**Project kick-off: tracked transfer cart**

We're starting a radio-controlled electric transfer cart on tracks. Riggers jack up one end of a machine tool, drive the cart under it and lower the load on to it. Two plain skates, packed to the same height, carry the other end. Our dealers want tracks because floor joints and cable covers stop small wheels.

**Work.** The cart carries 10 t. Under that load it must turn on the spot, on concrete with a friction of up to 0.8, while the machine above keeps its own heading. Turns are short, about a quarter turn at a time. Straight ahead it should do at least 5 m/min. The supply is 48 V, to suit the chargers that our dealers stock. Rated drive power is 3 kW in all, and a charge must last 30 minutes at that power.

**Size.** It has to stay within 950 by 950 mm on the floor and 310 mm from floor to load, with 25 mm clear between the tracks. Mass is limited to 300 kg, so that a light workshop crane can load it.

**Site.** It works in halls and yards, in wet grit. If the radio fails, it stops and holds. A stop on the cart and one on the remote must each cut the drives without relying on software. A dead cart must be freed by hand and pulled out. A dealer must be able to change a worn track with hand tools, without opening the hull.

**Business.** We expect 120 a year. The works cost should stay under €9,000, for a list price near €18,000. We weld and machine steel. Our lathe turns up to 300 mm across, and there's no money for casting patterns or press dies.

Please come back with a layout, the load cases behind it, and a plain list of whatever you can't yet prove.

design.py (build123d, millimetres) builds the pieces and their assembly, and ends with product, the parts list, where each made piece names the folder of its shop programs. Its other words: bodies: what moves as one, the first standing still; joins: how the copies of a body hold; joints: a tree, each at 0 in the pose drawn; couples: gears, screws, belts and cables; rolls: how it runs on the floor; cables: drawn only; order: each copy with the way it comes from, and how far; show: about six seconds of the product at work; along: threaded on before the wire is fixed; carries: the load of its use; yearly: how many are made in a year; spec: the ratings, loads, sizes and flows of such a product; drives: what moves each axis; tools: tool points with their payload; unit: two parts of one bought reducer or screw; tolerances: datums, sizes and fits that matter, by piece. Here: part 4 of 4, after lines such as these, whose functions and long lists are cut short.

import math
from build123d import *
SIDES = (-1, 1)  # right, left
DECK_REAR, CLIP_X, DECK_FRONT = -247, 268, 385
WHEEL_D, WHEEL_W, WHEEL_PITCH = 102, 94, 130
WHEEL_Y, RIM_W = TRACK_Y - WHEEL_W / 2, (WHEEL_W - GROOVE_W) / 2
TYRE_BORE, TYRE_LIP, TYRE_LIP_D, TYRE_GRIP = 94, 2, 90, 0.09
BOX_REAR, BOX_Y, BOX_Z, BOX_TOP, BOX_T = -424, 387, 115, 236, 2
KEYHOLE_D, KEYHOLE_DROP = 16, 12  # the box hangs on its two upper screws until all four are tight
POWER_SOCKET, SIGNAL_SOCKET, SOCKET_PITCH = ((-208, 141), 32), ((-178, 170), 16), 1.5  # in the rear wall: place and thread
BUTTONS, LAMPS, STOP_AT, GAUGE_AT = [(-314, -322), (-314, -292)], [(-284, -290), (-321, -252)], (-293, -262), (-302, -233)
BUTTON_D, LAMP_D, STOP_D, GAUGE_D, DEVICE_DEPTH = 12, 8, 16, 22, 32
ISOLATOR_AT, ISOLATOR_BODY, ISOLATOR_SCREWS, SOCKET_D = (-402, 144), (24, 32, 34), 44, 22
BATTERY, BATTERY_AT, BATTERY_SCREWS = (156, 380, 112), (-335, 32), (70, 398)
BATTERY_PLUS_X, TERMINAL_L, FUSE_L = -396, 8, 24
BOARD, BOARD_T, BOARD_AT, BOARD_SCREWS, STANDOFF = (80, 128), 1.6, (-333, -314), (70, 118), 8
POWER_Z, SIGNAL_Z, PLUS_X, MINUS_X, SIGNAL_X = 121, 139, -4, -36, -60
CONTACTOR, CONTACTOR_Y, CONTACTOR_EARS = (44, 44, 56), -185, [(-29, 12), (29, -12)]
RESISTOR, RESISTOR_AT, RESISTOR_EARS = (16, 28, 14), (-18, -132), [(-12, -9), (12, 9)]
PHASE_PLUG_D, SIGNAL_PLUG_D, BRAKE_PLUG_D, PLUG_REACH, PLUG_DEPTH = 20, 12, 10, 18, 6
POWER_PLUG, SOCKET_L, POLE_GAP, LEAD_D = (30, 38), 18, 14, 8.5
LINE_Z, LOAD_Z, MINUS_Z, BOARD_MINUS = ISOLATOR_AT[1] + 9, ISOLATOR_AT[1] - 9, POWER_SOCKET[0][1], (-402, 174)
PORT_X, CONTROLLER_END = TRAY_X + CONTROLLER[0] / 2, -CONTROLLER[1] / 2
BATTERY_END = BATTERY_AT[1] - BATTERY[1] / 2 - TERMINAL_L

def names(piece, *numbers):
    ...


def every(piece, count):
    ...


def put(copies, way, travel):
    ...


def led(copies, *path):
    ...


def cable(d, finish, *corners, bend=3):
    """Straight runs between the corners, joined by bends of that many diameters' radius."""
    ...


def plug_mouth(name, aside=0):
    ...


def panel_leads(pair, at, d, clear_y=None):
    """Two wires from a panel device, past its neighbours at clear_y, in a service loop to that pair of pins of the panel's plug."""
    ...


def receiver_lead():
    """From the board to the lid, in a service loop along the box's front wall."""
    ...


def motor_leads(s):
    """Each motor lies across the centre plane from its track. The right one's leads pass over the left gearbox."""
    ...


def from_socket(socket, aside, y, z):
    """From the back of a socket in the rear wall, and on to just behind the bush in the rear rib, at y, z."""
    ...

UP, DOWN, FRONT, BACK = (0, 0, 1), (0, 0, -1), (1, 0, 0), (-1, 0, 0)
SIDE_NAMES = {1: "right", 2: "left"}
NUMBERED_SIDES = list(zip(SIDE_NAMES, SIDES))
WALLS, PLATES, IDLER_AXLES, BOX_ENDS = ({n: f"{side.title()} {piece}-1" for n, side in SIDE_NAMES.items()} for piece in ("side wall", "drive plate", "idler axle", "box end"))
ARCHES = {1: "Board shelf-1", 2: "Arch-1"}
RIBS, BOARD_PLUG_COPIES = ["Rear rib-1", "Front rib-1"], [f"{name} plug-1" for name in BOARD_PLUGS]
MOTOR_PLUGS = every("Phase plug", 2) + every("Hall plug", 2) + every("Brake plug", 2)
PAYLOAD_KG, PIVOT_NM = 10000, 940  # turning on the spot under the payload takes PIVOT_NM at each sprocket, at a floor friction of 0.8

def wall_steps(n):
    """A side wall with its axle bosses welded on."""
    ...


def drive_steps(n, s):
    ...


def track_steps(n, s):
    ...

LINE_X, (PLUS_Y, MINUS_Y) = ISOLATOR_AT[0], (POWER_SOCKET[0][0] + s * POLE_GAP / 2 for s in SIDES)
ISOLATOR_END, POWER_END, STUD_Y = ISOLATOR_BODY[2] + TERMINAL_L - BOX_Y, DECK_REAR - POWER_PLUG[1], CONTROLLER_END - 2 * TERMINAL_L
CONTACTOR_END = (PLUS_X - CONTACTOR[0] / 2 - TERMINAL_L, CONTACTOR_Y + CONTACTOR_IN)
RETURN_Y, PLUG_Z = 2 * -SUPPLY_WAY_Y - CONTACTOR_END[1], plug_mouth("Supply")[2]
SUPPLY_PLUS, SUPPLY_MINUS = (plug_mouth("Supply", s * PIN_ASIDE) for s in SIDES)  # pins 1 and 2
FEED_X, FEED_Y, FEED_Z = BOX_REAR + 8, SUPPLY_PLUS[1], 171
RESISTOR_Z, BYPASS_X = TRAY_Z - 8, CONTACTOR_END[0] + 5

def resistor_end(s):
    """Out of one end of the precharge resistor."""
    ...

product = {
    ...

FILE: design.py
    # Supply rails
    #   48 V, 125 A: battery, main fuse, isolator, power plug, contactor, controller; 16 mm2 cables. The motors take 36 A each, 54 A at the controller's limit.
    #     The precharge resistor bridges the contactor, and fills the controller's capacitors; the board closes the contactor once the controller reports them full.
    #   48 V, 1 A: from the isolator's load stud, by 130 mm of wire, to the fuse on the control board; it also feeds the charge gauge.
    #   12 V, 1 A: made on the board, for the contactor's coil, the controller's logic and the lamps. 5 V, 0.2 A: made on the board, for processor and receiver.
    #   54.6 V, 12 A: charging socket to the battery's management board.
    # Drivers and inputs
    #   Each motor: one channel of the controller, by the orange 3 x 6 mm2 cable. Its Hall sensors: that channel's input, by the grey cable.
    #   Each brake: that channel's 48 V brake output, by the black cable; it falls in when the contactor opens or the controller loses its enable.
    #   Stop button and the receiver's stop relay: in series, ahead of the contactor's coil and of the controller's enable, so either stops the cart without the processor.
    #   Contactor: coil and auxiliary contact by a four-core cable; the board reads that contact, and won't drive on a welded contactor.
    #   Receiver: the board's serial input. Controller: the board's serial output, by a four-core cable. Buttons, lamps and gauge: two wires each, to one plug.
    "cables": [
        cable(LEAD_D, "red plastic", (BATTERY_PLUS_X, BATTERY_END - FUSE_L, LINE_Z), (BATTERY_PLUS_X, -205, LINE_Z), (LINE_X, -250, LINE_Z), (LINE_X, ISOLATOR_END, LINE_Z)),
        cable(LEAD_D, "red plastic", (LINE_X, ISOLATOR_END, LOAD_Z), (LINE_X, PLUS_Y, LOAD_Z), (-360, PLUS_Y, LOAD_Z), (-310, PLUS_Y, MINUS_Z), (POWER_END, PLUS_Y, MINUS_Z)),
        cable(LEAD_D, "black plastic", (BATTERY_AT[0], BATTERY_END, MINUS_Z), (BATTERY_AT[0], MINUS_Y, MINUS_Z), (POWER_END, MINUS_Y, MINUS_Z)),
        cable(LEAD_D, "red plastic", *from_socket(POWER_SOCKET, -POLE_GAP / 2, CONTACTOR_END[1], POWER_Z), (*CONTACTOR_END, POWER_Z)),
        cable(LEAD_D, "red plastic", (PLUS_X, CONTACTOR_Y + CONTACTOR[1] / 2 + TERMINAL_L, POWER_Z), (PLUS_X, STUD_Y, POWER_Z)),
        cable(LEAD_D, "black plastic", *from_socket(POWER_SOCKET, POLE_GAP / 2, RETURN_Y, POWER_Z), (MINUS_X, RETURN_Y, POWER_Z), (MINUS_X, STUD_Y, POWER_Z)),
        cable(2, "red plastic", *resistor_end(-1), (BYPASS_X, resistor_end(-1)[1][1], POWER_Z + 10), (BYPASS_X, RETURN_Y + 10, POWER_Z), (BYPASS_X, CONTACTOR_END[1] + 6, POWER_Z)),
        cable(2, "red plastic", *resistor_end(1), (RESISTOR_AT[0], STUD_Y + 4, POWER_Z), (PLUS_X - 7, STUD_Y + 4, POWER_Z)),
        cable(7, "black plastic", (LINE_X, BOX_Y - DEVICE_DEPTH, ISOLATOR_AT[1]), (LINE_X, 300, ISOLATOR_AT[1]), (BATTERY_PLUS_X, 255, ISOLATOR_AT[1]),
              (BATTERY_PLUS_X, BATTERY_AT[1] + BATTERY[1] / 2 + TERMINAL_L, ISOLATOR_AT[1])),
        cable(2, "red plastic", (LINE_X - 5, ISOLATOR_END, LOAD_Z), (LINE_X - 5, ISOLATOR_END + 12, LOAD_Z), (FEED_X, ISOLATOR_END + 12, LINE_Z), (FEED_X, ISOLATOR_END + 12, FEED_Z),
              (FEED_X, FEED_Y, FEED_Z), (FEED_X + 6, FEED_Y, PLUG_Z), SUPPLY_PLUS),
        cable(2, "black plastic", (BOARD_MINUS[0], BATTERY_END, BOARD_MINUS[1]), (BOARD_MINUS[0], SUPPLY_MINUS[1], BOARD_MINUS[1]), (BOARD_MINUS[0] + 6, SUPPLY_MINUS[1], PLUG_Z), SUPPLY_MINUS),
        cable(6, "grey plastic", plug_mouth("Hull"), (BOARD_AT[0], -225, PLUG_Z), (BOARD_AT[0], *SIGNAL_SOCKET[0]), (DECK_REAR - PLUG_REACH, *SIGNAL_SOCKET[0])),
        cable(5, "grey plastic", *from_socket(SIGNAL_SOCKET, -3, CONTACTOR_END[1], SIGNAL_Z), (*CONTACTOR_END, SIGNAL_Z)),
        cable(5, "grey plastic", *from_socket(SIGNAL_SOCKET, 3, RETURN_Y, SIGNAL_Z), (SIGNAL_X, RETURN_Y, SIGNAL_Z), (SIGNAL_X, CONTROLLER_END - PLUG_REACH, SIGNAL_Z)),
        receiver_lead(),
        *panel_leads(1, GAUGE_AT, GAUGE_D), *panel_leads(2, LAMPS[1], LAMP_D), *panel_leads(3, STOP_AT, STOP_D), *panel_leads(4, BUTTONS[1], BUTTON_D),
        *panel_leads(5, LAMPS[0], LAMP_D, (BUTTONS[0][1] + BUTTONS[1][1]) / 2), *panel_leads(6, BUTTONS[0], BUTTON_D),
        *[lead for s in SIDES for lead in motor_leads(s)],
    ],
    # All screws in the running gear, drives and swivel get a medium thread locker; bearings, splines and gears are greased as they go in.
    "order": [
        {"put": ["Deck-1"]}, put(every("Fender", 2), UP, 30), put(["Swivel boss-1"], UP, 60), put(RIBS, DOWN, 60), put(["Rear wall-1"], DOWN, 60), put(every("Tray bar", 2), DOWN, 135),
        *[put([f"Stringer-{n}"], (0, s, 0), 150) for n, s in NUMBERED_SIDES], *[step for n in SIDE_NAMES for step in wall_steps(n)],
        put(every("Tail sill", 2), DOWN, 30), put(["Front wall-1"], FRONT, 40), put(every("Tow eye", 2), FRONT, 20), put(every("Hanger", 2), BACK, 30),
        put(["Slewing ring outer-1", "Slewing ring inner-1"], UP, 30), put(every("Ring screw", 12), UP, 50),
        {"group": "swivel", "steps": [{"put": ["Swivel plate-1"]}, put(every("Load bar", 2), UP, 20), put(every("Bar screw", 4), DOWN, 40)]},
        put(["@swivel"], UP, 30), put(every("Plate screw", 12), DOWN, 200),
        *[led([socket], (12, 0, 0), (0, 0, -160)) for socket in ("Signal socket-1", "Power socket-1")],
        led(every("Cable bush", 2), (16, 0, 0), (0, 0, -130)), led(["Cable bush-3"], (-16, 0, 0), (0, 0, -130)),
        *[step for n, s in reversed(NUMBERED_SIDES) for step in drive_steps(n, s)],
        *[step for n, s in NUMBERED_SIDES for step in track_steps(n, s)],
        {"group": "tray", "steps": [{"put": ["Tray-1"]}, put(["Controller-1", "Contactor-1", "Precharge resistor-1"], DOWN, 20), put(every("Unit screw", 8), DOWN, 70)]},
        put(["@tray"], DOWN, 125), put(every("Tray screw", 4), DOWN, 130),
        led(MOTOR_PLUGS, (7, 0, 0), (0, 0, -110)), led(["Signal plug-1"], (0, -8, 0), (0, 0, -110)),
        put(["Belly cover-1"], DOWN, 40), put(every("Belly screw", 10), DOWN, 25),
        {"group": "front cover", "steps": [{"put": ["Front cover-1"]}, put(["Nameplate-1"], FRONT, 10), put(every("Rivet", 4), FRONT, 15), put(["Front gasket-1"], BACK, 10)]},
        put(["@front cover"], FRONT, 20), put(every("Cover screw", 6), FRONT, 20), put(every("Warning strip", 2), UP, 10), put(every("Lift plug", 4), UP, 20),
        {"group": "box", "steps": [
            {"put": ["Box tub-1"]}, put(every("Arch cheek", 2), UP, 130), put(list(ARCHES.values()), UP, 130),
            *[put([BOX_ENDS[n]], (0, s, 0), 20) for n, s in NUMBERED_SIDES], put(every("Rest bar", 2), FRONT, 20),
            put(every("Lid nut", 4), FRONT, 10), put(every("Battery nut", 4), DOWN, 10), put(every("Standoff", 4), DOWN, 70),
            put(["Hanger nut-1", *every("Isolator nut", 2)], (0, 1, 0), 10), put(["Hanger nut-2"], (0, -1, 0), 10),
            put(["Isolator-1", "Isolator handle-1"], (0, -1, 0), 50), put(every("Isolator screw", 2), (0, -1, 0), 20),
            put(["Charging socket-1"], (0, 1, 0), 40), put(["Socket nut-1"], (0, -1, 0), 40)]},
        put(names("Box screw", 2, 4), BACK, 20), led(["@box"], (0, 0, KEYHOLE_DROP), (-180, 0, 0)), put(names("Box screw", 1, 3), BACK, 20),
        *[put([f"Hanger screw-{n}"], (0, s, 0), 15) for n, s in NUMBERED_SIDES],
        {"group": "board", "steps": [{"put": ["Control board-1"]}, put(BOARD_PLUG_COPIES, UP, 10)]},
        put(["@board"], UP, 60), put(every("Board screw", 4), UP, 60),
        {"group": "battery", "steps": [{"put": ["Battery-1"]}, put(["Main fuse-1"], (0, -1, 0), 15)]},
        put(["@battery"], UP, 130), put(every("Battery screw", 4), UP, 130), led(["Power plug-1", "Signal plug-2"], (-8, 0, 0), (0, 0, 130)),
        {"group": "lid", "steps": [
            {"put": ["Box lid-1"]}, put(["Lid nut-5"], (0, 1, 0), 10), put(["Lid nut-6"], (0, -1, 0), 10), put(["Panel-1"], UP, 10),
            put([*every("Push button", 2), *every("Lamp", 2), "Stop button-1", "Charge gauge-1"], UP, 40),
            put([*every("Button nut", 2), *every("Lamp nut", 2), "Stop button nut-1", "Gauge nut-1"], DOWN, 40), put(["Receiver-1"], DOWN, 40)]},
        put(["@lid"], UP, 130), put(every("Lid screw", 4), BACK, 15), *[put([f"Lid screw-{n + 4}"], (0, s, 0), 15) for n, s in NUMBERED_SIDES],
    ],
    "show": [
        {"move": {"right sprocket": 240, "left sprocket": 240}, "seconds": 2.6},
        {"move": {"swivel": 190}, "seconds": 1.5},
        {"move": {"right sprocket": 0, "left sprocket": 0, "swivel": 100}, "seconds": 2.6},
    ],
    "tolerances": {"Tyre": {"features": [{"at": (TYRE_BORE / 2, 0, RIM_W / 2), "size": "JS7"}]},
                   "Road wheel": {"features": [{"at": ((TYRE_BORE + TYRE_GRIP) / 2, 0, z), "size": "js7"} for z in (RIM_W / 2, WHEEL_W - RIM_W / 2)]}},
    "spec": {"grams": 235000, "size": [856, 824, 278], "volts": 48, "watts": 3000,
             "loads": [{"joint": f"{side} sprocket", "newton_metres": PIVOT_NM} for side in SIDE_NAMES.values()]},
}
